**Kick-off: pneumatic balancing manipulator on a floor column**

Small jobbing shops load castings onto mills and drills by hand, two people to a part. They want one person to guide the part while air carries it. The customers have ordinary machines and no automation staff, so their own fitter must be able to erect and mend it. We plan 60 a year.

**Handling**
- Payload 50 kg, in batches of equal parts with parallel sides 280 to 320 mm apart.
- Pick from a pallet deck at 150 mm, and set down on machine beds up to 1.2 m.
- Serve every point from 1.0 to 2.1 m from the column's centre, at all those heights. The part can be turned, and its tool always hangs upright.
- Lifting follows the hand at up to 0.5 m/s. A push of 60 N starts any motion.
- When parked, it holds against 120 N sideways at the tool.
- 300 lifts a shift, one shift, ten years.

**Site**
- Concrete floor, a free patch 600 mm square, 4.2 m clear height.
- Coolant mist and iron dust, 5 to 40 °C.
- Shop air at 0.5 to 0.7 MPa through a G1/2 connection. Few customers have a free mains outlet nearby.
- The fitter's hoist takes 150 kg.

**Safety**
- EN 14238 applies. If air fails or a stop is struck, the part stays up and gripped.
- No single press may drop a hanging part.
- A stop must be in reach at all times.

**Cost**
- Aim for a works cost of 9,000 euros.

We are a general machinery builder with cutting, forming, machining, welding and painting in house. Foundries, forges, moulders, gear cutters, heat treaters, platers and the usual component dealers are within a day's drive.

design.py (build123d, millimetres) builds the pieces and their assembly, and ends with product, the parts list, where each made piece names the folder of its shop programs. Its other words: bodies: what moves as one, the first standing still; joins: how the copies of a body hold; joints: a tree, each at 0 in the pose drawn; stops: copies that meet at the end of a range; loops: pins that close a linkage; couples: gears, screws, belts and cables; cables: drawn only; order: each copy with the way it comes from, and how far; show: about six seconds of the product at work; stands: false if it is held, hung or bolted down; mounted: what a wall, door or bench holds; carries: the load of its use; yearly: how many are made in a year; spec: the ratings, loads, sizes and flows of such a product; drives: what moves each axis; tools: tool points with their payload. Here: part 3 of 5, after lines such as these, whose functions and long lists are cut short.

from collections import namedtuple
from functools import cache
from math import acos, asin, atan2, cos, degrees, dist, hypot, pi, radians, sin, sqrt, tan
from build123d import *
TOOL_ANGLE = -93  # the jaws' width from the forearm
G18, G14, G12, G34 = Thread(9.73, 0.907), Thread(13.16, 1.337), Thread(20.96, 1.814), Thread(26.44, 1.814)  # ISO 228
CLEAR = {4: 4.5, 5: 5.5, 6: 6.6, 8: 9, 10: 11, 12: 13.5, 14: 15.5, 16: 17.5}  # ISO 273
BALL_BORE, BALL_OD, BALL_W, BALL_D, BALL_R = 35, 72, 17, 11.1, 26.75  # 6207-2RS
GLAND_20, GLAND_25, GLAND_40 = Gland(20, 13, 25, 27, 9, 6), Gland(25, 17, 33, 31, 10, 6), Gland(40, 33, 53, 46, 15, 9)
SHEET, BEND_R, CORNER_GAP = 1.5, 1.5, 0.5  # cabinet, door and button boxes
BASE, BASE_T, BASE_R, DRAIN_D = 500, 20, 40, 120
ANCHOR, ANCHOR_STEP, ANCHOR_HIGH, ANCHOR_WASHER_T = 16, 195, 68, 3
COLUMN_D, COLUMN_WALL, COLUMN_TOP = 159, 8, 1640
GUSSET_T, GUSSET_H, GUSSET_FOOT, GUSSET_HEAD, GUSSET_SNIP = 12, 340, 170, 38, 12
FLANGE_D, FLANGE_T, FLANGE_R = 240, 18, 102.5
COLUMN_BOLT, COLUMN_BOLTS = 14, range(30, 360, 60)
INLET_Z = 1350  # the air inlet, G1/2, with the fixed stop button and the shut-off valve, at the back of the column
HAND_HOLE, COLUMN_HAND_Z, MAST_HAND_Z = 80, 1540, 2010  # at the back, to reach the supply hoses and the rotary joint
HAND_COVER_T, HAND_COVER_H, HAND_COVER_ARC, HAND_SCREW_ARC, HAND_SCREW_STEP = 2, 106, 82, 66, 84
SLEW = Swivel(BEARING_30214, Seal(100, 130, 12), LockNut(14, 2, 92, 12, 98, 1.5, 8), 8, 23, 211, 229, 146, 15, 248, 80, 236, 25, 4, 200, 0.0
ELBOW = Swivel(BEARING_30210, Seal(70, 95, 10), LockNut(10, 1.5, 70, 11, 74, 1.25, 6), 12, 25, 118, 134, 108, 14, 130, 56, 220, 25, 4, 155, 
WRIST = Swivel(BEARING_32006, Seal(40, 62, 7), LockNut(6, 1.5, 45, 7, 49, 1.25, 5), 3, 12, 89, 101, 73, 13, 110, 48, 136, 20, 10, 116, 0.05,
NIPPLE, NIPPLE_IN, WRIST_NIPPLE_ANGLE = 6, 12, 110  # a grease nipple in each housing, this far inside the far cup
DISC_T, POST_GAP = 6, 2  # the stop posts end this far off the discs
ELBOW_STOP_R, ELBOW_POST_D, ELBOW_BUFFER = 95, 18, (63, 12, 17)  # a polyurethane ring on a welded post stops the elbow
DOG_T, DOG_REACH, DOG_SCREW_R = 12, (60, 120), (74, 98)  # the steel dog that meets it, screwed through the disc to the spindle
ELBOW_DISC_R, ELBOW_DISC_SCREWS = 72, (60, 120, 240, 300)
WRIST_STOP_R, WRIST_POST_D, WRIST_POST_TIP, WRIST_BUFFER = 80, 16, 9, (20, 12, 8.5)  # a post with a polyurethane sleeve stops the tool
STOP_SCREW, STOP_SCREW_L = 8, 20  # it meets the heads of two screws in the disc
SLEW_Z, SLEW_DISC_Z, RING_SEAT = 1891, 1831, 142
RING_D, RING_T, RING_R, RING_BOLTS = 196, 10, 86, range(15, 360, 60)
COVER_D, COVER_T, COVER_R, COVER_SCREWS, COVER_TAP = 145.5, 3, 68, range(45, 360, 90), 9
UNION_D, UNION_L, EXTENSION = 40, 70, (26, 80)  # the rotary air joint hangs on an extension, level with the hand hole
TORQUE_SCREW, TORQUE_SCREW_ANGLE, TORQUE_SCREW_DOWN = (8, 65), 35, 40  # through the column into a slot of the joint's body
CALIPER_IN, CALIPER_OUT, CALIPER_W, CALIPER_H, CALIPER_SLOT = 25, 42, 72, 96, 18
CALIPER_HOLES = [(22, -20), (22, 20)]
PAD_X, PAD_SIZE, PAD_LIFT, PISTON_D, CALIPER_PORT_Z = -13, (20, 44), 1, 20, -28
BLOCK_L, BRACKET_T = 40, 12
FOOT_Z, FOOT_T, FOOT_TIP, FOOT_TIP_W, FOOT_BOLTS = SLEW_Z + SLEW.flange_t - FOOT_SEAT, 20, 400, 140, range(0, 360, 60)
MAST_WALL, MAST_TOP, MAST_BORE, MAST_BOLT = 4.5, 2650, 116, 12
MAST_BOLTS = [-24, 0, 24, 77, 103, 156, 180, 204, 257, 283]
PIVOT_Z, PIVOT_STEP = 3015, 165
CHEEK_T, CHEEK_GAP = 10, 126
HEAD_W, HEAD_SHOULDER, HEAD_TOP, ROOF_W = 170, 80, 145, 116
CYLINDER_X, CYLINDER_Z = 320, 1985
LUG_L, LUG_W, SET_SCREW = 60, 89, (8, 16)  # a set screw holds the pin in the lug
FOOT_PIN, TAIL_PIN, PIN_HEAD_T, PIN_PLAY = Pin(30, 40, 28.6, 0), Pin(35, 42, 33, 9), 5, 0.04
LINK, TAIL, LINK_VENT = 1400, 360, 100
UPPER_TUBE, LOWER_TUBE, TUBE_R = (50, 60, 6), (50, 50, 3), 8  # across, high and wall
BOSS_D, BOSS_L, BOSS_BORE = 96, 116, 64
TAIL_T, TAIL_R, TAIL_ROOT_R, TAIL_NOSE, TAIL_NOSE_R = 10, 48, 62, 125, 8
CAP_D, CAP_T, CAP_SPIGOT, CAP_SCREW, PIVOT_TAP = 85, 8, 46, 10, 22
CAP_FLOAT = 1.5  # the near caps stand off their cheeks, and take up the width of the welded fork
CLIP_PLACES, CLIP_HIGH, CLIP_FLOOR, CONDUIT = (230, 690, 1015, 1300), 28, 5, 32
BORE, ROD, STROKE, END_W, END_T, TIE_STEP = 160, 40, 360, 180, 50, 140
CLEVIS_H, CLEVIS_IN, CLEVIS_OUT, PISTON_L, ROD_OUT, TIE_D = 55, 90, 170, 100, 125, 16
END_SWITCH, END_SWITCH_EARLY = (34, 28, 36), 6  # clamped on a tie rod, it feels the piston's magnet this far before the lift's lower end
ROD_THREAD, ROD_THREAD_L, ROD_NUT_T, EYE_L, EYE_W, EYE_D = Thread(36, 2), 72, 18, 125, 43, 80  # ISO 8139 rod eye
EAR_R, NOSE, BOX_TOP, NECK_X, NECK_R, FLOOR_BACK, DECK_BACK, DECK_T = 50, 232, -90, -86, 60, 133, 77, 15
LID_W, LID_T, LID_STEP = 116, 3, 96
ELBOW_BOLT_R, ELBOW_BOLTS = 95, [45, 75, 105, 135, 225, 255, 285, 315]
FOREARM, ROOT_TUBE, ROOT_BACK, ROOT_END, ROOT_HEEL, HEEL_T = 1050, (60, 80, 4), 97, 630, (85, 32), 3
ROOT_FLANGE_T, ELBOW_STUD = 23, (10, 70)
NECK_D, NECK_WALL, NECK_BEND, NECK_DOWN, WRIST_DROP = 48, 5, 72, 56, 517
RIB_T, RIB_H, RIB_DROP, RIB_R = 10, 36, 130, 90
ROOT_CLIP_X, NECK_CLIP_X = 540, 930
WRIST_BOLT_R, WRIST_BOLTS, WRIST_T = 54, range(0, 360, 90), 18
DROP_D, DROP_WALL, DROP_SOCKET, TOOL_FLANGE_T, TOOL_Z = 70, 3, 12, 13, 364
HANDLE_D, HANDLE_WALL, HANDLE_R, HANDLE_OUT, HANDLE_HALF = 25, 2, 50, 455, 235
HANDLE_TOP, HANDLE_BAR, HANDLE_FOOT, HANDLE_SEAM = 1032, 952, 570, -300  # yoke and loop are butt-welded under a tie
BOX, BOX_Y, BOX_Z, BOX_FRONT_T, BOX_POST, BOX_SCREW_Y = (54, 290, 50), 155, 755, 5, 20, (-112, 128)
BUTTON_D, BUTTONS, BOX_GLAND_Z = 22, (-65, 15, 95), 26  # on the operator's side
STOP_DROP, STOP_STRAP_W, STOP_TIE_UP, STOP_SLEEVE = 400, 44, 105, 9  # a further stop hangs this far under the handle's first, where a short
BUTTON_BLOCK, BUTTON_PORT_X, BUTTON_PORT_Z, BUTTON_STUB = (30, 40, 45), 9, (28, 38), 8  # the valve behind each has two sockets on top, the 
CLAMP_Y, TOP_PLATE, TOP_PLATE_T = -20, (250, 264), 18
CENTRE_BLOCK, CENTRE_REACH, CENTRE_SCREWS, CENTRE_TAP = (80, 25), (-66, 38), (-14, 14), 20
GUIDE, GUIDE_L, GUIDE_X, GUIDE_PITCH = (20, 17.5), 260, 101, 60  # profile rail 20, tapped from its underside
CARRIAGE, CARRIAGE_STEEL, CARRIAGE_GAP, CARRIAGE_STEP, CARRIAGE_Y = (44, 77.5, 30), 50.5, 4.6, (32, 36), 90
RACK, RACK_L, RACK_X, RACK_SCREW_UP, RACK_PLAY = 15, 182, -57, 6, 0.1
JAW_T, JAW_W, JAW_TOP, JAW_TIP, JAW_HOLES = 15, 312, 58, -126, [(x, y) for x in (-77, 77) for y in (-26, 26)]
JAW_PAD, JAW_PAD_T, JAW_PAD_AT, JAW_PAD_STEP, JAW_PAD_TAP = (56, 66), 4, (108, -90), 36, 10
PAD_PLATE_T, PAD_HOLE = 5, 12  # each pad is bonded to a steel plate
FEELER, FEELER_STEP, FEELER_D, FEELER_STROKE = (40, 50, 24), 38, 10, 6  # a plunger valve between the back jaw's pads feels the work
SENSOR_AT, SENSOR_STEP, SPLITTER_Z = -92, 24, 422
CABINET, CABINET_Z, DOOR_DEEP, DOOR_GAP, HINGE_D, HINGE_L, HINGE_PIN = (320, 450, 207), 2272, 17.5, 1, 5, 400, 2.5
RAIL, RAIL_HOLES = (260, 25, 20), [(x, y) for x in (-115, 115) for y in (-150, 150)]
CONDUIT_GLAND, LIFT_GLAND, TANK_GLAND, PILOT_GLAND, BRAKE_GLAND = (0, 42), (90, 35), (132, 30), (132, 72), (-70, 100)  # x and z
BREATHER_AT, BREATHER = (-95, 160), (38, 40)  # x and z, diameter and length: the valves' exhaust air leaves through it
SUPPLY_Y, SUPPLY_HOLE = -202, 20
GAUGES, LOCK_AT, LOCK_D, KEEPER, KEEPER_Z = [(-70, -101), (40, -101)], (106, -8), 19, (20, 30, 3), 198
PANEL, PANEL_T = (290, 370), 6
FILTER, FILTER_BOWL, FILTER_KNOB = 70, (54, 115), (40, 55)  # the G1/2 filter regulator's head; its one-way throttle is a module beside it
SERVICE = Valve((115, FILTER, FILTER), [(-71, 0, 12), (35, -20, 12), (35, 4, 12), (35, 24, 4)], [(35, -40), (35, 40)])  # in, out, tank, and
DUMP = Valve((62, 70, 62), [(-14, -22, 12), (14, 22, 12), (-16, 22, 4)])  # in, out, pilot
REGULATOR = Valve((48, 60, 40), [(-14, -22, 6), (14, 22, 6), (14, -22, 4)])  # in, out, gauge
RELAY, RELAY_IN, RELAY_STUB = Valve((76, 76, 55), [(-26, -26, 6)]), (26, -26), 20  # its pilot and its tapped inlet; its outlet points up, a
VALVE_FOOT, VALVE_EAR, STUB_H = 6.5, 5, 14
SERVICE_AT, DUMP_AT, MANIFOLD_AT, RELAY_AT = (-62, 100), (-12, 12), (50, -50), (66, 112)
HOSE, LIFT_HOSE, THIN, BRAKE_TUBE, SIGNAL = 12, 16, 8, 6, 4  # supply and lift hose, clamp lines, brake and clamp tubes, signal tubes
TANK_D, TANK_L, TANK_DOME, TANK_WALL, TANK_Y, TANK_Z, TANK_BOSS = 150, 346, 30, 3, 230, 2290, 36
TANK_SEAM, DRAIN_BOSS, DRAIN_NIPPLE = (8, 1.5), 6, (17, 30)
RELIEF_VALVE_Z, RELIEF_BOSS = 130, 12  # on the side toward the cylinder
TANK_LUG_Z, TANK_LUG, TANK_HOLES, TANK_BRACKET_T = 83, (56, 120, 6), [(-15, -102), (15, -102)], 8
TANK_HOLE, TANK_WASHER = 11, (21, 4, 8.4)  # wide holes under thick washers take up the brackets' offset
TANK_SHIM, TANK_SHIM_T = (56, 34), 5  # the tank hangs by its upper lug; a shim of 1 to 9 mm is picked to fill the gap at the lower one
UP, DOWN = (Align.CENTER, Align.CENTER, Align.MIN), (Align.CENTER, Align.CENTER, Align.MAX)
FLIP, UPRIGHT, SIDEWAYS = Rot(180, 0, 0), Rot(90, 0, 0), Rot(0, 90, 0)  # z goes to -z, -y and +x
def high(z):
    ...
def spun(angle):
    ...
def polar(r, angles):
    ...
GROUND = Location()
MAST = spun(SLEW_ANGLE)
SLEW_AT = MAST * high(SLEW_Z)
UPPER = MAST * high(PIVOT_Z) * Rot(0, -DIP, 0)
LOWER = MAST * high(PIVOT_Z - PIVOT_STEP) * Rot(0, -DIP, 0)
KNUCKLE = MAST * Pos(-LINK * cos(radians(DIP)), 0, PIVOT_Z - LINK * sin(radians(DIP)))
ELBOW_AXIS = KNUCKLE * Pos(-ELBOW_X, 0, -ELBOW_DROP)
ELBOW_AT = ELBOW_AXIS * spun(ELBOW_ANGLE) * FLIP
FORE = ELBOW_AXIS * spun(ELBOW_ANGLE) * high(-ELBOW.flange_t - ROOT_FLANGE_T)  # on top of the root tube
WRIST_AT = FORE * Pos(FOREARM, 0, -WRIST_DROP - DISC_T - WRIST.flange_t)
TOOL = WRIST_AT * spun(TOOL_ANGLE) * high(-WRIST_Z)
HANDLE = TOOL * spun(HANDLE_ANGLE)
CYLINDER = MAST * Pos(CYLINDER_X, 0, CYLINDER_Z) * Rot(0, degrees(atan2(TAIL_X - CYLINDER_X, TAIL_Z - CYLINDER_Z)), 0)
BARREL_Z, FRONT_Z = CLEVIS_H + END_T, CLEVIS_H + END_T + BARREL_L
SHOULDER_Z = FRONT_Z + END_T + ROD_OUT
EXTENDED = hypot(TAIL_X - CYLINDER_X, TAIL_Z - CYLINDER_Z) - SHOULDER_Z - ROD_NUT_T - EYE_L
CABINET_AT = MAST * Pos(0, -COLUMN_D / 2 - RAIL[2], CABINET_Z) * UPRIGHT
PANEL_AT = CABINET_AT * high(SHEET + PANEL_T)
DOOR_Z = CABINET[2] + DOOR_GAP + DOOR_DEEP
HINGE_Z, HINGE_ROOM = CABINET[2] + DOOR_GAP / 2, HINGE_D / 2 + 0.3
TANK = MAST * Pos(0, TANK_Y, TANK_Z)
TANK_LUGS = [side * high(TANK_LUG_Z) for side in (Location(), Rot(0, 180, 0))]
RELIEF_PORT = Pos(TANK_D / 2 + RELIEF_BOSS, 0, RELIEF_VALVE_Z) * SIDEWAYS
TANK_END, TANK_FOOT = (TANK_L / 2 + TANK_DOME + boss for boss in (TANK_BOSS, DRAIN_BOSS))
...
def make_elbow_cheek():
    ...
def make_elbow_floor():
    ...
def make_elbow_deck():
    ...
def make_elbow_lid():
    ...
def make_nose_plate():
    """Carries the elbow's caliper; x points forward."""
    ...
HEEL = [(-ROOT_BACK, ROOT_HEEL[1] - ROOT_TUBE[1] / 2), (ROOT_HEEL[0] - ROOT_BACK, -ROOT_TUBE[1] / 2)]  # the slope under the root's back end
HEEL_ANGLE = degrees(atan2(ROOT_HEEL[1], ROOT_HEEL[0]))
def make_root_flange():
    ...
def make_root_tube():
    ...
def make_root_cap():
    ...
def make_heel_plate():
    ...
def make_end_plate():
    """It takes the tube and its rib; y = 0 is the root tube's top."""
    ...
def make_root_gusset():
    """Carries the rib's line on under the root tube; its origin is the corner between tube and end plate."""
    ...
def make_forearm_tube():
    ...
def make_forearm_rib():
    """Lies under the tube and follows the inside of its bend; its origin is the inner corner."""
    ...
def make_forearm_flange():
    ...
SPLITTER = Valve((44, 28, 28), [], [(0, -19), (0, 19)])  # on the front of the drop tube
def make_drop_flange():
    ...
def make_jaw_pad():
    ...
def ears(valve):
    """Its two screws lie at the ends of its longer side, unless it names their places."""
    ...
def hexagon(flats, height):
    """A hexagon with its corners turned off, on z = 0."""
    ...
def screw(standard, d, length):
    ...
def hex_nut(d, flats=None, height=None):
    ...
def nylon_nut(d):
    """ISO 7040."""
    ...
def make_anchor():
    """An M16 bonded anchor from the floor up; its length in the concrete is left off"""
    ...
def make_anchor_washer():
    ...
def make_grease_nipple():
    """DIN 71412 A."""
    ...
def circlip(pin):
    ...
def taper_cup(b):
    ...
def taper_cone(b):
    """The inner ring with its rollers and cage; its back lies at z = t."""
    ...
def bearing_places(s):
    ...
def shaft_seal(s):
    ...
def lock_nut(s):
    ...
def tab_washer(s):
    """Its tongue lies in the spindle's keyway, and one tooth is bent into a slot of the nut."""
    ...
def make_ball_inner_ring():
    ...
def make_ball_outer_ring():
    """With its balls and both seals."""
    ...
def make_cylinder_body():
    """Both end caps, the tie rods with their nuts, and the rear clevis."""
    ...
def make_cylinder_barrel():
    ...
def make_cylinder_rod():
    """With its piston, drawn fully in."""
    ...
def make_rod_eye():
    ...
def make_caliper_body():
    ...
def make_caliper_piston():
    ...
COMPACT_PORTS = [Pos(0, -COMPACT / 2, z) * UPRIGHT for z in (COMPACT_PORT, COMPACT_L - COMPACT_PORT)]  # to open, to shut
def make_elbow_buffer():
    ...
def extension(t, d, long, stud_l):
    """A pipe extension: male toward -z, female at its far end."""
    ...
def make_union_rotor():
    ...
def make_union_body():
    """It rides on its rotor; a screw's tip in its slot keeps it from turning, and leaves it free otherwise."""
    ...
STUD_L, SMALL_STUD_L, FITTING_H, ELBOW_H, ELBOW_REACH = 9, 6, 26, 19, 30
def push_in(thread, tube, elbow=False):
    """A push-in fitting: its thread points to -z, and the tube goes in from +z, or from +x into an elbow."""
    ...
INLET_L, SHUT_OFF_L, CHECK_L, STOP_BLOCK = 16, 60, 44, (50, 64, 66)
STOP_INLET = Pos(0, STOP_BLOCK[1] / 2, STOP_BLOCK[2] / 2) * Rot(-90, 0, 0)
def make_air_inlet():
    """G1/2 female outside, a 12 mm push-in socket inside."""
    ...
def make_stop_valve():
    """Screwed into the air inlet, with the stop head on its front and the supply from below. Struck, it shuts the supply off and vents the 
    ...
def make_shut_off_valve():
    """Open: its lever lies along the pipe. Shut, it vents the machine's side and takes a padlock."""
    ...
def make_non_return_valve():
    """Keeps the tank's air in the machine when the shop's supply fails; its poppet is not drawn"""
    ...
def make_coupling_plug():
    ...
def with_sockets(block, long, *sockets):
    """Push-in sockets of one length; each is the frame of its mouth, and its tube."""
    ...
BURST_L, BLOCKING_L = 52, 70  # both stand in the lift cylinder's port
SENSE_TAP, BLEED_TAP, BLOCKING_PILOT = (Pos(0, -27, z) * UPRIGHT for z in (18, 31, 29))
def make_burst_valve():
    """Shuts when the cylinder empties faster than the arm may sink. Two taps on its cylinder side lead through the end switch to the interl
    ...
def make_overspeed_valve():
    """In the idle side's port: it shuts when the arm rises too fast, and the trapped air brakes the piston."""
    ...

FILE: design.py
SWITCH_PORTS = [Pos(END_SWITCH[0] - 5, y, END_SWITCH[2] / 2 + 8) for y in (-7, 7)]  # to the cabinet, from the cylinder
SWITCH_GRUB, SWITCH_SCREW = (5, 8), Pos(0, -END_SWITCH[1] / 2, 0) * UPRIGHT


def make_end_switch():
    """Its hook lies round the tie rod on the z axis, and a set screw draws it tight."""
    out, wide, long = END_SWITCH
    with BuildPart() as switch:
        with BuildSketch():
            with Locations((-TIE_D / 4, 0)):
                RectangleRounded(out + TIE_D / 4, wide, 2, align=(Align.MIN, Align.CENTER))
            Circle(TIE_D / 2, mode=Mode.SUBTRACT)
            Rectangle(TIE_D, TIE_D, align=(Align.MAX, Align.CENTER), mode=Mode.SUBTRACT)
        extrude(amount=long / 2, both=True)
        with Locations(SWITCH_SCREW):
            Hole(SWITCH_GRUB[0] / 2, wide / 2)
    return with_sockets(switch.part, 8, *[(mouth, SIGNAL) for mouth in SWITCH_PORTS])


def make_blocking_valve():
    """Its spring shuts it both ways, and traps the air that carries the load; its pilot holds it open."""
    with BuildPart() as valve:
        add(turned((0, -STUD_L), (G34.d / 2, -STUD_L), (G34.d / 2, 4), (16, 4), (16, 44), (12, 47), (12, BLOCKING_L), (0, BLOCKING_L)))
        add(hexagon(34, 16))
        Hole(7)
        with Locations(high(BLOCKING_L)):
            Hole(LIFT_HOSE / 2 + 0.1, 22)
    return with_sockets(valve.part, 14, (BLOCKING_PILOT, SIGNAL))


HOLDING_L, HOLDING_IN = 22, Pos(22, 0, 13) * SIDEWAYS  # one in each clamp cylinder's closing port
TEE_MOUTHS = [spun(a) * Pos(20, 0, 8) * SIDEWAYS for a in (0, 90)]


def make_holding_valve():
    """Lets air in, and out only while the opening line presses on its pilot."""
    with BuildPart() as valve:
        Cylinder(G18.d / 2, SMALL_STUD_L, align=DOWN)
        add(hexagon(14, 6))
        Cylinder(7, HOLDING_L, align=UP)
        with Locations(high(HOLDING_L)):
            Hole(2.5, 5)
    return with_sockets(valve.part, 22, (HOLDING_IN, BRAKE_TUBE))


def make_pilot_tee():
    with BuildPart() as tee:
        Cylinder(2.5, 4, align=DOWN)
        Cylinder(6, 14, align=UP)
    return with_sockets(tee.part, 17, *[(mouth, BRAKE_TUBE) for mouth in TEE_MOUTHS])


def make_silencer():
    with BuildPart() as silencer:
        add(turned((0, -STUD_L), (G34.d / 2, -STUD_L), (G34.d / 2, 4), (13, 4), (10, 34), (0, 34)))
        add(hexagon(30, 7))
    return silencer.part


def make_tank():
    r, end, (seam, bead) = TANK_D / 2, TANK_L / 2, TANK_SEAM
    with BuildPart() as tank:
        with BuildSketch(Plane.XY):
            Rectangle(TANK_LUG[0], TANK_LUG[1], align=(Align.CENTER, Align.MAX))
            with Locations(*TANK_HOLES):
                Circle(TANK_HOLE / 2, mode=Mode.SUBTRACT)
        lug = extrude(amount=TANK_LUG[2], mode=Mode.PRIVATE)
        with Locations(*TANK_LUGS):
            add(lug)
        Cylinder(14, TANK_END, align=UP)
        Cylinder(14, TANK_FOOT, align=DOWN)
        with Locations(high(end), high(-end)):
            add(turned((0, -seam / 2), (r - 0.5, -seam / 2), (r + bead, -seam / 4), (r + bead, seam / 4), (r - 0.5, seam / 2), (0, seam / 2)))  # the weld seams of both heads
        with Locations(RELIEF_PORT):
            Cylinder(11, 2 * RELIEF_BOSS, align=DOWN)
        for wall, mode in ((0, Mode.ADD), (TANK_WALL, Mode.SUBTRACT)):
            with BuildSketch(Plane.XZ):
                Rectangle(2 * (r - wall), TANK_L)
                with Locations((0, end), (0, -end)):
                    Ellipse(r - wall, TANK_DOME - wall)
                split(bisect_by=Plane.YZ)
            revolve(axis=Axis.Z, mode=mode)
        Hole(5)
        for mouth, thread in ((high(TANK_END), G12), (FLIP * high(TANK_FOOT), G14)):
            with Locations(mouth):
                Hole(thread.d / 2, 12)
        with Locations(RELIEF_PORT):
            Hole(G14.d / 2, 2 * RELIEF_BOSS)
    return tank.part


def make_relief_valve():
    with BuildPart() as valve:
        add(turned((0, -STUD_L), (G14.d / 2, -STUD_L), (G14.d / 2, 4), (7.5, 4), (7.5, 30), (6, 32), (2, 32), (2, 38), (0, 38)))
        add(hexagon(17, 8))
        with Locations(high(22) * UPRIGHT):
            Hole(2.5)
    return valve.part


def make_drain_cock():
    """A ball valve, shut: its lever stands across the pipe."""
    with BuildPart() as cock:
        add(turned((0, -STUD_L), (G14.d / 2, -STUD_L), (G14.d / 2, 4), (9, 4), (9, 30), (12, 34), (12, 54), (9, 58), (0, 58)))
        for z in (0, 56):
            with Locations(high(z)):
                add(hexagon(20, 10))
        with Locations(high(56) * Pos(0, 0, -12) * UPRIGHT):
            Cylinder(4, 20, align=UP)
            with Locations(Pos(-7, 0, 18)):
                Box(80, 10, 2.5, align=(Align.MIN, Align.CENTER, Align.MIN))
    return cock.part


def valve_block(valve):
    w, h, deep = valve.size
    with BuildPart() as block:
        Box(w, h, deep, align=UP)
        chamfer(block.edges().group_by(Axis.Z)[-1], 1)
        with Locations(*ears(valve)):
            Box(2 * VALVE_EAR + 2, 2 * VALVE_EAR + 2, VALVE_FOOT, align=UP)
            Hole(CLEAR[4] / 2)
        for x, y, tube in valve.ports:
            with Locations((x, y, deep + STUB_H)):
                Cylinder(tube / 2 + 2.5, STUB_H, align=DOWN)
                Hole(tube / 2 + 0.1, STUB_H)
    return block.part


def make_service_unit():
    """A filter regulator with its bowl and knob, an elbow in its side port, and the throttle module."""
    (w, h, deep), inlet = SERVICE.size, SERVICE.ports[0][0]
    (bowl, bowl_l), (knob, knob_l) = FILTER_BOWL, FILTER_KNOB
    with BuildPart() as unit:
        add(valve_block(SERVICE._replace(ports=SERVICE.ports[1:])))
        with Locations(Pos((FILTER - w) / 2, 0, deep / 2) * UPRIGHT):
            add(turned((0, h / 2), (bowl / 2, h / 2), (bowl / 2, h / 2 + bowl_l - 24), (bowl / 2 - 10, h / 2 + bowl_l - 12), (5, h / 2 + bowl_l - 12), (5, h / 2 + bowl_l), (0, h / 2 + bowl_l)))
            add(turned((0, -h / 2), (knob / 2, -h / 2), (knob / 2, -h / 2 - 22), (knob / 2 - 3, -h / 2 - 22), (knob / 2 - 4, -h / 2 - knob_l), (0, -h / 2 - knob_l)))
        with Locations(Pos(inlet, 0, deep / 2) * SIDEWAYS):
            Cylinder(11, 2 * (-inlet - w / 2))
    return with_sockets(unit.part, deep / 2 + STUB_H, (Pos(inlet, 0, deep + STUB_H), HOSE))


def make_dump_valve():
    with BuildPart() as unit:
        add(valve_block(DUMP))
        with Locations((14, -14, DUMP.size[2])):
            Cone(11, 8, 26, align=UP)  # the exhaust's silencer
    return unit.part


def make_regulator():
    with BuildPart() as unit:
        add(valve_block(REGULATOR))
        with Locations(high(REGULATOR.size[2])):
            add(turned((0, 0), (17, 0), (12, 26), (4, 26), (4, 36), (14, 36), (14, 50), (12, 52), (0, 52)))
    return unit.part


RELAY_OUT = Pos(LIFT_GLAND[0] - RELAY_AT[0], RELAY.size[1] / 2 + RELAY_STUB, LIFT_GLAND[1] - SHEET - PANEL_T) * Rot(-90, 0, 0)


def make_relay():
    with BuildPart() as unit:
        add(valve_block(RELAY))
        with Locations(high(RELAY.size[2])):
            add(turned((0, 0), (23, 0), (23, 8), (14, 16), (0, 16)))
        with Locations(Pos(-RELAY.size[0] / 2, 0, RELAY.size[2] / 2) * SIDEWAYS):
            Cylinder(11, 22, align=DOWN)  # the exhaust's silencer
        with Locations((*RELAY_IN, RELAY.size[2])):
            Hole(G14.d / 2, 12)
    return with_sockets(unit.part, RELAY_STUB, (RELAY_OUT, LIFT_HOSE))


RISE_ORIFICE = 3.8


def make_rise_throttle():
    """A push-in fitting with an orifice in its stud: it passes the air for the lift's rated speed, and no more."""
    with BuildPart() as fitting:
        add(push_in(G14, HOSE))
        with Locations(high(-STUD_L)):
            add(round_plate(HOSE - 2, 3, RISE_ORIFICE))
    return fitting.part


GAUGE_D, GAUGE_DIAL, GAUGE_STUD = 40, 24, 10


def make_gauge_case():
    r = GAUGE_D / 2
    with BuildPart() as case:
        add(turned((0, -GAUGE_STUD), (G18.d / 2, -GAUGE_STUD), (G18.d / 2, 0), (9, 0), (9, 5), (r - 3, 5), (r - 1, 7), (r - 1, 22), (r, 22), (r, 27), (r - 1, 28),
                   (r - 2.5, 28), (r - 2.5, GAUGE_DIAL), (0, GAUGE_DIAL)))
        with Locations(high(GAUGE_DIAL)):
            Cylinder(2, 2, align=UP)
            with Locations(high(1.2) * spun(110)):
                Box(14, 1.2, 0.6, align=(Align.MIN, Align.CENTER, Align.MIN))  # the pointer
    return case.part


def make_gauge_dial():
    with BuildPart() as dial:
        with BuildSketch():
            Circle(GAUGE_D / 2 - 2.5)
            Circle(2, mode=Mode.SUBTRACT)
            with PolarLocations(14.5, 11, -45, 270, endpoint=True):
                Rectangle(3, 0.6, mode=Mode.SUBTRACT)
        extrude(amount=0.5)
    return dial.part


GAUGE_SOCKET_L = 28


def make_gauge_socket():
    with BuildPart() as socket:
        add(hexagon(14, 13))
        Cylinder(5, GAUGE_SOCKET_L, align=UP)
        Cylinder(G18.d / 2, GAUGE_STUD, align=UP, mode=Mode.SUBTRACT)
        Hole(2.1)
    return socket.part


BUTTON_THREAD = 15
BUTTON_PORTS, START_PORTS = ([Pos(s * BUTTON_PORT_X, BUTTON_BLOCK[1] / 2 + BUTTON_STUB, z) * Rot(-90, 0, 0) for s in (-1, 1)] for z in BUTTON_PORT_Z)


def button_block(ports):
    """It lies behind the plate, and its head is screwed into it from the front."""
    with BuildPart() as block:
        Box(*BUTTON_BLOCK, align=UP)
        fillet(block.edges().filter_by(Axis.Z), 2)
        Cylinder(BUTTON_D / 2, BUTTON_THREAD - BOX_FRONT_T + 2, align=UP, mode=Mode.SUBTRACT)
    return with_sockets(block.part, BUTTON_STUB, *[(mouth, SIGNAL) for mouth in ports])


def make_button_valve():
    return button_block(BUTTON_PORTS)


def make_knob_valve():
    """Two valves in one block: one frees the brakes, the other starts the machine."""
    return button_block(BUTTON_PORTS + START_PORTS)


def button_head(*face):
    """For a 22 mm hole; z = 0 is the plate's face."""
    return turned(*face, (15, 7), (15, 0), (BUTTON_D / 2, 0), (BUTTON_D / 2, -BUTTON_THREAD), (0, -BUTTON_THREAD))


def make_button_head():
    """The button lies sunk in its shroud."""
    return button_head((0, 9), (11, 9), (12, 8), (12, 13), (14, 13))


def make_stop_head():
    return button_head((0, 28), (12, 27), (20, 23), (20, 17), (10, 16), (10, 9), (14, 9))


def make_brake_knob():
    with BuildPart() as knob:
        add(button_head((0, 11), (11, 11), (11, 8), (14, 8)))
        with Locations(high(11)):
            Box(6, 22, 10, align=UP)
    return knob.part


FEELER_PORTS = [Pos(FEELER[0] / 2 + 8, y, FEELER[2] / 2) * SIDEWAYS for y in (-5, 5)]
FEELER_COLLAR = (2, 6)


def make_part_valve():
    """z = 0 lies on the jaw's outer face."""
    with BuildPart() as valve:
        Box(*FEELER, align=UP)
        fillet(valve.edges().filter_by(Axis.Z), 3)
        with GridLocations(0, FEELER_STEP, 1, 2):
            Hole(CLEAR[4] / 2)
        Cylinder(FEELER_D / 2 + 0.05, FEELER_COLLAR[0], align=UP, mode=Mode.SUBTRACT)
        with Locations(high(FEELER_COLLAR[0])):
            Cylinder(8.05, FEELER_COLLAR[1] - FEELER_COLLAR[0] + FEELER_STROKE, align=UP, mode=Mode.SUBTRACT)
    return with_sockets(valve.part, 8, *[(mouth, SIGNAL) for mouth in FEELER_PORTS])


def make_part_plunger():
    """At rest it stands 4 mm proud of the pads; the valve's spring is not drawn"""
    r, tip = FEELER_D / 2, -JAW_T - PAD_PLATE_T - JAW_PAD_T - 4
    return turned((0, tip), (r - 2, tip), (r, tip + 3), (r, FEELER_COLLAR[0]), (8, FEELER_COLLAR[0]), (8, FEELER_COLLAR[1]), (0, FEELER_COLLAR[1]))


SENSOR, SENSOR_PORTS, SENSOR_PORT_Z = (36, 40, 72), [(-7, SIGNAL), (7, SIGNAL)], 26  # y and tube: its signal, and the closing line


def make_clamp_sensor():
    """A pressure threshold valve with its setting screw on top; its back lies on x = 0 and its screws at z = 0."""
    with BuildPart() as valve:
        with Locations((0, 0, -SENSOR[2] / 2)):
            Box(*SENSOR, align=(Align.MAX, Align.CENTER, Align.MIN))
        fillet(valve.edges().filter_by(Axis.Z), 4)
        with Locations((-SENSOR[0] / 2, 0, SENSOR[2] / 2)):
            Cylinder(12, 4, align=UP)
            Cylinder(4, 8, mode=Mode.SUBTRACT)
        with Locations(*[Pos(0, s * SENSOR_STEP / 2, 0) * SIDEWAYS for s in (-1, 1)]):
            Hole(CLEAR[4] / 2)
        for y, tube in SENSOR_PORTS:
            with Locations(Pos(0, y, SENSOR_PORT_Z) * SIDEWAYS):
                Cylinder(tube / 2 + 2.5, 8, align=UP)
                Cylinder(tube / 2 + 0.1, 16, mode=Mode.SUBTRACT)
    return valve.part


def make_sensor_screw():
    return turned((0, -7), (4, -7), (4, 0), (7, 0), (7, 6), (4, 6), (4, 14), (11, 14), (11, 20), (4, 22), (4, 30), (0, 30))


def splitter_mouth(side, y, z):
    return Pos(side * (SPLITTER.size[0] / 2 + 6), y, SPLITTER.size[2] / 2 + z) * Rot(0, side * 90, 0)


SPLITTER_INS = [(splitter_mouth(-1, 7, -7), THIN), (splitter_mouth(-1, 7, 7), THIN), (splitter_mouth(-1, -7, 7), SIGNAL)]  # to open, to shut, and on to the grip sensor
SPLITTER_OUTS = [(splitter_mouth(1, y, z), BRAKE_TUBE) for z in (7, -7) for y in (-7, 7)]  # to shut and to open, for the fork jaw and then the back jaw


def make_splitter():
    """Shares the clamp's two lines between both cylinders. Its flow controls meter the air in, and the grip sensor's tap lies behind them."""
    return with_sockets(valve_block(SPLITTER), 6, *SPLITTER_INS, *SPLITTER_OUTS)


# ================================================================ bought parts: cabinet fittings and hose holders
def hinge_leaf(side):
    """Half a piano hinge along y: the leaf toward side * z, with every other knuckle; the pin is tight in the fixed half."""
    count = 20
    step = HINGE_L / count
    with BuildPart() as leaf:
        with Locations((SHEET + 0.5, 0, side * (HINGE_ROOM + 4.5))):
            Box(1, HINGE_L, 9)
        with Locations(*[(0, (k + 0.5) * step - HINGE_L / 2, 0) for k in range(side > 0, count, 2)]):
            Cylinder(HINGE_D / 2, step - 0.2, rotation=(90, 0, 0))
            with Locations((SHEET + 0.5, 0, side * (HINGE_ROOM + 1) / 2)):
                Box(1, step - 0.2, HINGE_ROOM)
        Cylinder(HINGE_PIN / 2 + (0.05 if side > 0 else -0.01), HINGE_L, rotation=(90, 0, 0), mode=Mode.SUBTRACT)
    return leaf.part


def make_hinge_pin():
    r, end = HINGE_PIN / 2, HINGE_L / 2
    return turned((0, -end), (r - 0.4, -end), (r, 1 - end), (r, end), (r + 0.6, end), (r + 0.6, end + 1), (0, end + 1))


CAM_Z, CAM_T = KEEPER_Z - DOOR_Z, 3  # the cam's front face, from the door's


def make_lock_body():
    with BuildPart() as body:
        with BuildSketch():
            RectangleRounded(28, 92, 9)
        extrude(amount=6)
        chamfer(body.edges().group_by(Axis.Z)[-1], 1.5)
        with BuildSketch(Plane.XY.offset(6)):  # the grip above the key, and the button below it
            with Locations((0, 26)):
                RectangleRounded(16, 28, 5)
            with Locations((0, -28)):
                Circle(8)
        extrude(amount=3)
        chamfer(body.edges().group_by(Axis.Z)[-1], 1)
        Cylinder(LOCK_D / 2, -CAM_Z - 0.2, align=DOWN)
        Hole(6.55)
    return body.part


def make_lock_plug():
    with BuildPart() as plug:
        add(turned((0, 9), (9, 9), (9, 6), (6.5, 6), (6.5, CAM_Z), (0, CAM_Z)))
        with Locations(high(CAM_Z)):
            Box(8, 8, CAM_T, align=DOWN)
        with Locations(high(9)):
            Box(3, 20, 20, align=UP)  # the key's bow
        with Locations(high(CAM_Z - CAM_T)):
            Cylinder(2.5, 12, align=UP, mode=Mode.SUBTRACT)
    return plug.part


def make_lock_cam():
    with BuildPart() as cam:
        with BuildSketch():
            add(belt((0, 0, 10), (38, 0, 8)))
            Rectangle(8, 8, mode=Mode.SUBTRACT)
        extrude(amount=CAM_T)
    return cam.part

@cache
def gland(g):
    r = g.flats / 2
    with BuildPart() as part:
        add(turned((0, -g.stub), (g.d / 2, -g.stub), (g.d / 2, 0), (r - 2, 0), (r - 2, 0.85 * g.high), (g.bore / 2 + 1.5, g.high), (0, g.high)))
        for z, height in ((0, 0.22 * g.high), (0.36 * g.high, 0.4 * g.high)):
            with Locations(high(z)):
                add(hexagon(g.flats, height))
        Hole(g.bore / 2)
    return part.part


def make_breather():
    """A cap with a ring of vents; its filter is not drawn"""
    (d, long), g = BREATHER, GLAND_25
    with BuildPart() as breather:
        add(turned((0, -g.stub), (g.d / 2, -g.stub), (g.d / 2, 0), (d / 2, 0), (d / 2, long - 2), (d / 2 - 2, long), (0, long)))
        with Locations(high(long - 6)):
            Hole(g.bore / 2, long + g.stub)
        with Locations(*[spun(a) * high(long / 2) * SIDEWAYS for a in range(0, 180, 60)]):
            Cylinder(2.5, 2 * d, mode=Mode.SUBTRACT)
    return breather.part


def make_grommet():
    r = SUPPLY_HOLE / 2
    return turned((7.5, -2), (r + 2.5, -2), (r + 2.5, 0), (r, 0), (r, SHEET), (r + 1, SHEET), (r - 0.5, SHEET + 3), (7.5, SHEET + 3))


def make_hose_bush():
    r = SUPPLY_HOLE / 2
    return turned((7.5, 2), (r + 2, 2), (r + 2, 0), (r - 0.1, 0), (r - 0.1, -5.4), (r + 0.5, -5.4), (r - 1, -9), (7.5, -9))


def make_conduit_clip():
    """The conduit runs along x and snaps in from above."""
    r = CONDUIT / 2
    with BuildPart() as clip:
        with BuildSketch(Plane.YZ):
            Rectangle(2 * r + 2, CLIP_HIGH, align=(Align.CENTER, Align.MIN))
            with Locations((0, CLIP_HIGH)):
                Circle(r + 6)
                Circle(r + 0.5, mode=Mode.SUBTRACT)
                Rectangle(2 * r - 4, 2 * r, align=(Align.CENTER, Align.MIN), mode=Mode.SUBTRACT)
        extrude(amount=13, both=True)
        Hole(CLEAR[5] / 2)
        with Locations(high(CLIP_FLOOR)):
            Cylinder(6, CLIP_HIGH, align=UP, mode=Mode.SUBTRACT)
    return clip.part


@cache
def cable_tie(*circles):
    """Drawn round circles (x, y, r); its head lies on the last."""
    strap, wide = 1.3, 4.8
    x, y, r = circles[-1]
    with BuildPart() as tie:
        with BuildSketch():
            add(belt(*[(u, v, s + strap) for u, v, s in circles]))
            with Locations(spun(degrees(atan2(y, x))) * Pos(hypot(x, y) + r + 3, 0)):
                Rectangle(6, 8)
            add(belt(*circles), mode=Mode.SUBTRACT)
        extrude(amount=wide / 2, both=True)
    return tie.part


# ================================================================ places of fittings and holders
def row(frame, points, z=0, turn=Location()):
    return [frame * Pos(x, y, z) * turn for x, y in points]


def sides(frame, gap, t):
    """Two upright plates, the one at -y first."""
    return [frame * Pos(0, y, 0) * UPRIGHT for y in (-gap / 2, gap / 2 + t)]


def facing(frame, origin, x, z):
    return frame * Plane(origin, x, z).location


SLEW_FIXED, ELBOW_FIXED, WRIST_FIXED = high(SLEW_Z) * spun(90), ELBOW_AXIS * spun(180) * FLIP, WRIST_AT * spun(TOOL_ANGLE + WRIST_NIPPLE_ANGLE)  # the housings
NIPPLES = [frame * nipple_seat(s) for frame, s in ((SLEW_FIXED, SLEW), (ELBOW_FIXED, ELBOW), (WRIST_FIXED, WRIST))]
ELBOW_DISC = ELBOW_AT * FLIP
DOG = ELBOW_DISC * spun(DOG_ANGLE) * high(DISC_T)
ELBOW_POST, WRIST_POST = ELBOW_AXIS * Pos(ELBOW_STOP_R, 0, DISC_T + POST_GAP), WRIST_CALIPER * Pos(WRIST_STOP_R - WRIST.disc_r, 0, DISC_T / 2 + POST_GAP)
STOP_PLACES = row(WRIST_AT, polar(WRIST_STOP_R, WRIST_STOPS), WRIST.flange_t, FLIP)
FIXED_CAPS = [frame * high(z) * UPRIGHT * FLIP * high(CAP_Z) for z in (0, -PIVOT_STEP) for frame in (MAST * high(PIVOT_Z), KNUCKLE)]
LOOSE_CAPS = [p * high(CAP_Z + CAP_FLOAT) for p in PIVOTS]
HAND_HOLES = [high(COLUMN_HAND_Z) * spun(90), MAST * high(MAST_HAND_Z) * spun(90)]
UNION = high(UNION_Z) * spun(TORQUE_SCREW_ANGLE)
INLET = Pos(0, COLUMN_D / 2, INLET_Z) * Rot(-90, 0, 0)
STOP_VALVE = INLET * high(INLET_L)
SHUT_OFF = STOP_VALVE * STOP_INLET * spun(180)
SUPPLY_FITTINGS = [UNION * high(-UNION_L) * FLIP, SLEW_AT * high(SLEW.flange_t + SLEW.pilot)]
CALIPER_FITTINGS = [c * Pos(CALIPER_OUT, 0, CALIPER_PORT_Z) * SIDEWAYS * spun(a) for c, a in zip(CALIPERS, (90, 180, 180))]
COMPACTS = [facing(RODS, (0, s * CENTRE_BLOCK[1] / 2, 0), (0, 0, -s), (0, s, 0)) for s in (-1, 1)]  # their ports face +x
CLAMP_FITTINGS = [c * COMPACT_PORTS[0] * spun(90) for c in COMPACTS]
HOLDING_VALVES = [c * COMPACT_PORTS[1] * spun(a) for c, a in zip(COMPACTS, (0, 180))]
PILOT_TEES = [v * high(HOLDING_L) * spun(a) for v, a in zip(HOLDING_VALVES, (-90, 0))]
CARRIAGES = [CLAMP * side * Pos(x, CARRIAGE_Y) for side in JAW_SIDES for x in (-GUIDE_X, GUIDE_X)]
PINION = facing(RODS, (RACK_X, 0, 0), (0, 1, 0), (1, 0, 0))
FEELER_ON = JAWS[1] * Pos(0, JAW_PAD_AT[1]) * FLIP
TANK_FITTING = TANK * high(TANK_END)
TANK_SEATS = [TANK * lug * high(-gap) for lug, gap in zip(TANK_LUGS, (0, TANK_SHIM_T))]  # the brackets' outer faces
TANK_SCREWS = [p for lug in TANK_LUGS for p in row(TANK * lug, TANK_HOLES, TANK_LUG[2])]
LIFT_PORT, VENT_PORT = (CYLINDER * Pos(END_W / 2, 0, z) * SIDEWAYS for z in (FRONT_Z + END_T / 2, BARREL_Z - END_T / 2))
BLOCKING_PORT = LIFT_PORT * high(BURST_L)
SWITCH_ON = CYLINDER * Pos(TIE_STEP / 2, -TIE_STEP / 2, FRONT_Z - PISTON_L / 2 - END_SWITCH_EARLY)
RISE_THROTTLE = PANEL_AT * Pos(*RELAY_AT) * Pos(*RELAY_IN, RELAY.size[2])
ROD_END = CYLINDER * high(SHOULDER_Z + EXTENDED)
TAIL_EYE, FOOT_EYE = UPPER * Pos(TAIL, 0, 0) * UPRIGHT, MAST * Pos(CYLINDER_X, 0, CYLINDER_Z) * UPRIGHT
BOX_TRAYS = [b * high(BOX[2]) * FLIP for b in BOXES]
CONDUIT_OUT, LIFT_OUT, TANK_OUT, PILOT_OUT = (CABINET_AT * Pos(x, CABINET[1] / 2, z) * Rot(-90, 0, 0) for x, z in (CONDUIT_GLAND, LIFT_GLAND, TANK_GLAND, PILOT_GLAND))
BRAKE_OUT, BREATHER_OUT = (CABINET_AT * Pos(x, -CABINET[1] / 2, z) * UPRIGHT for x, z in (BRAKE_GLAND, BREATHER_AT))
BOX_INS = [t * Pos(0, -BOX[1] / 2, BOX_GLAND_Z) * UPRIGHT for t in BOX_TRAYS]
GLANDS, WIDE_GLANDS = [TANK_OUT, PILOT_OUT, BRAKE_OUT], [LIFT_OUT, *BOX_INS]
BUTTON_PLACES = [b * Pos(0, -y) for b in BOXES for y in BUTTONS]
LOW_STOP = BUTTON_PLACES[0] * Pos(0, -STOP_DROP)
HEADS = [p * high(-BOX_FRONT_T) * FLIP for p in BUTTON_PLACES]
BEHIND = high(-SHEET) * FLIP
CLIPS = [*[UPPER * Pos(-x, 0, UPPER_TUBE[1] / 2) for x in CLIP_PLACES], FORE * Pos(ROOT_CLIP_X, 0), FORE * Pos(NECK_CLIP_X, 0, NECK_D / 2 - NECK_DOWN)]
SENSOR_ON = TOOL * Pos(-TOP_PLATE[0] / 2, SENSOR_AT, TOOL_Z - TOP_PLATE_T / 2)
SPLITTER_ON = TOOL * Pos(0, -DROP_D / 2, SPLITTER_Z) * UPRIGHT
BRANCH, BOX_BRANCH = 12, 14
ROOT_TIE_X, NECK_TIE_Z, DROP_TIE_Z, DROP_TIES, ARM_TIES, CORNER_TIE = 290, -355, 1290, (955, 690, 490), (-150, HANDLE_SEAM), 10
ROOT_TIE_ANGLE, ROOT_TIE_SPREAD = 48, 11  # the conduit crosses the root tube aslant, so that its loop trails outside the elbow's disc
ROOT_BUNDLE = [(x * (ROOT_TUBE[0] / 2 - TUBE_R), y * (ROOT_TUBE[1] / 2 - TUBE_R), TUBE_R) for x, y in ((-1, 1), (-1, -1), (1, -1), (1, 1))]
ROOT_BUNDLE += [(s * ROOT_TIE_SPREAD, (ROOT_TUBE[1] + CONDUIT) / 2 + 0.5, CONDUIT / 2 + 0.5) for s in (1, -1)]
ON_NECK, ON_DROP = (NECK_D + CONDUIT) / 2 + 0.5, (DROP_D + CONDUIT) / 2 + 0.5
DROP_HOSES = [(*polar((DROP_D + d) / 2 + 0.5, [a])[0], d / 2 + 0.5) for d, a in ((THIN, 150), (THIN, 163), (SIGNAL, 172))]
ARM_HOSE = (HANDLE_D + BOX_BRANCH) / 2 + 0.5
ON_STRAP = STOP_SLEEVE / 2 + 0.5
STOP_BUNDLE = [(x, y * STOP_STRAP_W / 2, 0.1) for x, y in ((0, 1), (-BOX_FRONT_T, 1), (-BOX_FRONT_T, -1), (0, -1))] + [(ON_STRAP, 0, ON_STRAP)]
ALONG_ARM = [Pos(x, 0, HANDLE_TOP) for x in ARM_TIES] + [Pos(HANDLE_R - HANDLE_OUT, 0, HANDLE_TOP - HANDLE_R) * Rot(0, -CORNER_TIE, 0) * high(HANDLE_R)]
HANDLE_TIES = [[HANDLE * Pos(0, y, 0) * p * SIDEWAYS for p in ALONG_ARM] for y in (-HANDLE_HALF, HANDLE_HALF)]  # z runs along the tube, x toward the hose

if __name__ == "__main__":
    pivot_cap, fixed_cap, pivot_pin, pivot_spacer, link_boss = make_pivot_cap(), make_fixed_cap(), make_pivot_pin(), make_pivot_spacer(), make_link_boss()
    gusset, column_flange, mast_flange, drop_flange, head_cheek, elbow_cheek = make_gusset(), make_column_flange(), make_mast_flange(), make_drop_flange(), make_head_cheek(), make_elbow_cheek()
    anchor, anchor_washer, inner_ring, outer_ring, jaw_pad = make_anchor(), make_anchor_washer(), make_ball_inner_ring(), make_ball_outer_ring(), make_jaw_pad()
    caliper, caliper_piston, conduit_clip, button_valve = make_caliper_body(), make_caliper_piston(), make_conduit_clip(), make_button_valve()
    assembly = Compound(children=[
        GROUND * make_base_plate(),  # Base plate-1
        high(BASE_T) * make_column(),  # Column-1
        *[spun(a) * Pos(COLUMN_D / 2, GUSSET_T / 2, BASE_T) * UPRIGHT * gusset for a in range(45, 360, 90)],  # Gusset
        *[high(COLUMN_TOP) * side * high(-FLANGE_T) * column_flange for side in (GROUND, FLIP)],  # Column flange
        *[p * anchor for p in row(GROUND, ANCHORS)],  # Anchor
        *[p * anchor_washer for p in row(GROUND, ANCHORS, BASE_T)],  # Anchor washer
        *[p * hex_nut(ANCHOR) for p in row(GROUND, ANCHORS, BASE_T + ANCHOR_WASHER_T)],  # Anchor nut
        *[p * screw("ISO4017", COLUMN_BOLT, 60) for p in row(GROUND, polar(FLANGE_R, COLUMN_BOLTS), COLUMN_TOP + FLANGE_T)],  # Column bolt
        *[p * nylon_nut(COLUMN_BOLT) for p in row(GROUND, polar(FLANGE_R, COLUMN_BOLTS), COLUMN_TOP - FLANGE_T, FLIP)],  # Column nut
        INLET * make_air_inlet(),  # Air inlet-1
        STOP_VALVE * make_stop_valve(),  # Stop valve-1
        SHUT_OFF * make_shut_off_valve(),  # Shut-off valve-1
        SHUT_OFF * high(SHUT_OFF_L) * make_non_return_valve(),  # Non-return valve-1
        SHUT_OFF * high(SHUT_OFF_L + CHECK_L) * make_coupling_plug(),  # Coupling plug-1

        SLEW_FIXED * make_slew_housing(),  # Slew housing-1
        high(SLEW_DISC_Z - RING_T) * make_disc_ring(),  # Disc ring-1
        high(SLEW_DISC_Z) * make_slew_disc(),  # Slew disc-1
        *[p * screw("ISO4762", 8, 16) for p in row(GROUND, polar(RING_R, RING_BOLTS), SLEW_DISC_Z + DISC_T)],  # Disc screw
        *[SLEW_FIXED * p * taper_cup(SLEW.bearing) for p in bearing_places(SLEW)],  # Slew cup
        *[SLEW_AT * p * taper_cone(SLEW.bearing) for p in bearing_places(SLEW)],  # Slew cone
        SLEW_FIXED * high(-SLEW.gap) * FLIP * shaft_seal(SLEW.seal),  # Slew seal-1
        SLEW_AT * make_slew_spindle(),  # Slew spindle-1
        SLEW_AT * high(-(SLEW.near + SLEW.far) / 2) * make_slew_spacer(),  # Slew spacer-1
        SLEW_AT * high(-SLEW.far) * FLIP * tab_washer(SLEW),  # Slew tab washer-1
        SLEW_AT * high(-SLEW.far - SLEW.nut.washer_t) * FLIP * lock_nut(SLEW),  # Slew lock nut-1
        SLEW_AT * high(-SLEW.end) * FLIP * extension(G12, *EXTENSION, 12),  # Rotary joint extension-1
        UNION * make_union_rotor(),  # Rotary joint rotor-1
        UNION * make_union_body(),  # Rotary joint body-1
        SLEW_FIXED * high(-SLEW.gap - SLEW.length - COVER_T) * make_slew_cover(),  # Slew cover-1
        *[p * screw("ISO4762", 4, 10) for p in row(SLEW_FIXED, polar(COVER_R, COVER_SCREWS), -SLEW.gap - SLEW.length - COVER_T, FLIP)],  # Cover screw
        TORQUE_STOP * screw("ISO4017", *TORQUE_SCREW),  # Rotary joint screw-1
        *[p * make_grease_nipple() for p in NIPPLES],  # Grease nipple
        *[p * push_in(G12, HOSE) for p in SUPPLY_FITTINGS],  # Supply fitting

        MAST * high(FOOT_Z) * make_foot_plate(),  # Foot plate-1
        MAST * high(FOOT_Z + FOOT_T) * make_mast(),  # Mast-1
        *[MAST * high(MAST_TOP) * side * high(-FLANGE_T) * mast_flange for side in (GROUND, FLIP)],  # Mast flange
        FOOT_EYE * make_cylinder_lug(),  # Cylinder lug-1
        FOOT_EYE * SIDEWAYS * high((FOOT_PIN.d - PIN_PLAY) / 2 + SET_SCREW[1]) * screw("ISO4026", *SET_SCREW),  # Set screw-1
        *[p * make_hand_hole_cover() for p in HAND_HOLES],  # Hand-hole cover
        *[p * s * high(HAND_COVER_T) * screw("ISO7380", 4, 8) for p in HAND_HOLES for s in HAND_SCREWS],  # Hand-hole screw
        *[CABINET_AT * Pos(0, y) * make_cabinet_rail() for y in sorted({y for _, y in RAIL_HOLES})],  # Cabinet rail
        *[p * Pos(0, -TANK_Y, -TANK_BRACKET_T) * make_tank_bracket() for p in TANK_SEATS],  # Tank bracket
        *[p * screw("ISO4017", MAST_BOLT, 65) for p in row(MAST, polar(FLANGE_R, FOOT_BOLTS), FOOT_Z + FOOT_T)],  # Foot bolt
        *[p * nylon_nut(MAST_BOLT) for p in row(MAST, polar(FLANGE_R, FOOT_BOLTS), SLEW_Z, FLIP)],  # Foot nut
        *[p * head_cheek for p in sides(MAST * high(PIVOT_Z), CHEEK_GAP, CHEEK_T)],  # Head cheek
        MAST * high(PIVOT_Z + HEAD_TOP - CHEEK_T - 2) * make_head_roof(),  # Head roof-1
        *[p * screw("ISO4017", MAST_BOLT, 65) for p in row(MAST, polar(FLANGE_R, MAST_BOLTS), MAST_TOP + FLANGE_T)],  # Head bolt
        *[p * nylon_nut(MAST_BOLT) for p in row(MAST, polar(FLANGE_R, MAST_BOLTS), MAST_TOP - FLANGE_T, FLIP)],  # Head nut

        *[p * caliper for p in CALIPERS],  # Caliper
        *[p * caliper_piston for p in CALIPERS],  # Caliper piston
        *[p * push_in(G14, BRAKE_TUBE, True) for p in CALIPER_FITTINGS],  # Caliper fitting
        *[p * Pos(CALIPER_HOLES[0][0], 0, CALIPER_H / 2) * make_caliper_shim() for p in CALIPERS],  # Caliper shim
        SLEW_CALIPER * Pos(CALIPER_HOLES[0][0], 0, CALIPER_SEAT) * make_caliper_block(),  # Caliper block-1
        *[p * screw("ISO4762", 8, 70) for p in row(SLEW_CALIPER, CALIPER_HOLES, CALIPER_SEAT + BLOCK_H + FOOT_T)],  # Block screw
        *[p * screw("ISO4762", 8, 30) for c in CALIPERS[1:] for p in row(c, CALIPER_HOLES, CALIPER_SEAT + BRACKET_T)],  # Caliper screw

        UPPER * make_upper_tube(),  # Upper tube-1
        LOWER * make_lower_tube(),  # Lower tube-1
        *[p * link_boss for p in PIVOTS],  # Link boss
        *[p * make_tail_plate() for p in sides(UPPER, UPPER_TUBE[0], TAIL_T)],  # Tail plate
        *[p * high(BOSS_L / 2 - BALL_W) * outer_ring for p in PIVOT_ENDS],  # Pivot outer ring
        *[p * high(BOSS_L / 2 - BALL_W) * inner_ring for p in PIVOT_ENDS],  # Pivot inner ring
        *[p * pivot_spacer for p in PIVOTS],  # Pivot spacer
        *[p * pivot_pin for p in PIVOTS],  # Pivot pin
        *[p * fixed_cap for p in FIXED_CAPS],  # Fixed cap
        *[p * screw("ISO10642", 6, 16) for c in FIXED_CAPS for p in row(c, FIXED_CAP_HOLES, CAP_T)],  # Fixed cap screw
        *[p * pivot_cap for p in LOOSE_CAPS],  # Pivot cap
        *[p * high(CAP_T) * screw("ISO10642", CAP_SCREW, 25) for pair in zip(FIXED_CAPS, LOOSE_CAPS) for p in pair],  # Cap screw
        *[p * conduit_clip for p in CLIPS],  # Conduit clip
        *[p * high(CLIP_FLOOR) * screw("ISO7380", 5, 12) for p in CLIPS],  # Clip screw

        CYLINDER * make_cylinder_body(),  # Cylinder body-1
        CYLINDER * high(BARREL_Z) * make_cylinder_barrel(),  # Cylinder barrel-1
        CYLINDER * high(EXTENDED) * make_cylinder_rod(),  # Cylinder rod-1
        ROD_END * hex_nut(ROD_THREAD.d, 55, ROD_NUT_T),  # Rod nut-1
        ROD_END * high(ROD_NUT_T) * make_rod_eye(),  # Rod eye-1
        LIFT_PORT * make_burst_valve(),  # Hose-burst valve-1
        BLOCKING_PORT * make_blocking_valve(),  # Blocking valve-1
        VENT_PORT * make_overspeed_valve(),  # Overspeed valve-1
        VENT_PORT * high(BURST_L) * make_silencer(),  # Silencer-1
        SWITCH_ON * make_end_switch(),  # End switch-1
        SWITCH_ON * SWITCH_SCREW * high((TIE_D - END_SWITCH[1]) / 2 + SWITCH_GRUB[1]) * screw("ISO4026", *SWITCH_GRUB),  # End switch screw-1
        FOOT_EYE * high(FOOT_GRIP / 2) * make_foot_pin(),  # Foot pin-1
        TAIL_EYE * high(TAIL_GRIP / 2) * make_tail_pin(),  # Tail pin-1
        FOOT_EYE * high(-FOOT_GRIP / 2 - PIN_FLOAT - 0.05) * FLIP * circlip(FOOT_PIN),  # Foot circlip-1
        TAIL_EYE * high(-TAIL_GRIP / 2 - PIN_FLOAT - 0.05) * FLIP * circlip(TAIL_PIN),  # Tail circlip-1
        *[TAIL_EYE * side * high(UPPER_TUBE[0] / 2 - EYE_SPACER_T) * make_eye_spacer() for side in (GROUND, FLIP)],  # Eye spacer

        *[p * elbow_cheek for p in sides(KNUCKLE, CHEEK_GAP, CHEEK_T)],  # Elbow cheek
        ELBOW_AXIS * high(FLOOR_Z) * make_elbow_floor(),  # Elbow floor-1
        ELBOW_AXIS * high(DECK_Z - DECK_T) * make_elbow_deck(),  # Elbow deck-1
        ELBOW_AXIS * spun(180) * high(DISC_T / 2 + CALIPER_SEAT) * make_nose_plate(),  # Nose plate-1
        ELBOW_AXIS * high(DECK_Z) * make_elbow_lid(),  # Elbow lid-1
        *[p * screw("ISO7380", 5, 12) for p in row(ELBOW_AXIS, LID_HOLES, DECK_Z + LID_T)],  # Lid screw
        ELBOW_POST * make_elbow_post(),  # Elbow post-1
        ELBOW_POST * make_elbow_buffer(),  # Elbow buffer-1
        ELBOW_FIXED * make_elbow_housing(),  # Elbow housing-1
        *[ELBOW_AT * p * taper_cup(ELBOW.bearing) for p in bearing_places(ELBOW)],  # Elbow cup
        *[ELBOW_AT * p * taper_cone(ELBOW.bearing) for p in bearing_places(ELBOW)],  # Elbow cone
        ELBOW_AT * high(-ELBOW.gap) * FLIP * shaft_seal(ELBOW.seal),  # Elbow seal-1
        ELBOW_AT * make_elbow_spindle(),  # Elbow spindle-1
        ELBOW_AT * high(-(ELBOW.near + ELBOW.far) / 2) * make_elbow_spacer(),  # Elbow spacer-1
        ELBOW_AT * high(-ELBOW.far) * FLIP * tab_washer(ELBOW),  # Elbow tab washer-1
        ELBOW_AT * high(-ELBOW.far - ELBOW.nut.washer_t) * FLIP * lock_nut(ELBOW),  # Elbow lock nut-1
        ELBOW_DISC * make_elbow_disc(),  # Elbow disc-1
        *[p * screw("ISO10642", 8, 20) for p in row(ELBOW_DISC, polar(ELBOW_DISC_R, ELBOW_DISC_SCREWS), DISC_T)],  # Elbow disc screw
        DOG * make_elbow_dog(),  # Elbow dog-1
        *[p * screw("ISO10642", 10, 35) for p in row(DOG, DOG_HOLES, DOG_T)],  # Dog screw
        *[p * screw("ROD", *ELBOW_STUD) for p in row(ELBOW_DISC, polar(ELBOW_BOLT_R, ELBOW_BOLTS), -2)],  # Elbow stud
        *[p * nylon_nut(10) for p in row(FORE, polar(ELBOW_BOLT_R, ELBOW_BOLTS), 0, FLIP)],  # Elbow nut

        FORE * make_root_flange(),  # Root flange-1
        FORE * high(-ROOT_TUBE[1] / 2) * make_root_tube(),  # Root tube-1
        facing(FORE, (-ROOT_BACK, 0, -2), (0, 0, -1), (-1, 0, 0)) * make_root_cap(),  # Root cap-1
        FORE * Pos(HEEL[0][0], 0, HEEL[0][1] - ROOT_TUBE[1] / 2) * Rot(0, HEEL_ANGLE, 0) * FLIP * make_heel_plate(),  # Heel plate-1
        facing(FORE, (ROOT_END, 0, 0), (0, 1, 0), (1, 0, 0)) * make_end_plate(),  # End plate-1
        FORE * Pos(ROOT_END, RIB_T / 2, -ROOT_TUBE[1]) * UPRIGHT * make_root_gusset(),  # Root gusset-1
        FORE * make_forearm_tube(),  # Forearm tube-1
        FORE * Pos(FOREARM - NECK_D / 2, RIB_T / 2, -NECK_DOWN - NECK_D / 2) * UPRIGHT * make_forearm_rib(),  # Forearm rib-1
        FORE * Pos(FOREARM, 0, WRIST_T - WRIST_DROP) * FLIP * make_forearm_flange(),  # Forearm flange-1

        WRIST_AT * high(WRIST.flange_t) * make_wrist_disc(),  # Wrist disc-1
        *[p * screw("ISO4762", STOP_SCREW, STOP_SCREW_L) for p in STOP_PLACES],  # Stop screw
        *[p * high(-DISC_T) * FLIP * nylon_nut(STOP_SCREW) for p in STOP_PLACES],  # Stop nut

        *[p * screw("ISO4762", 10, 40) for p in row(WRIST_AT, polar(WRIST_BOLT_R, WRIST_BOLTS), WRIST.flange_t + DISC_T + WRIST_T)],  # Wrist screw
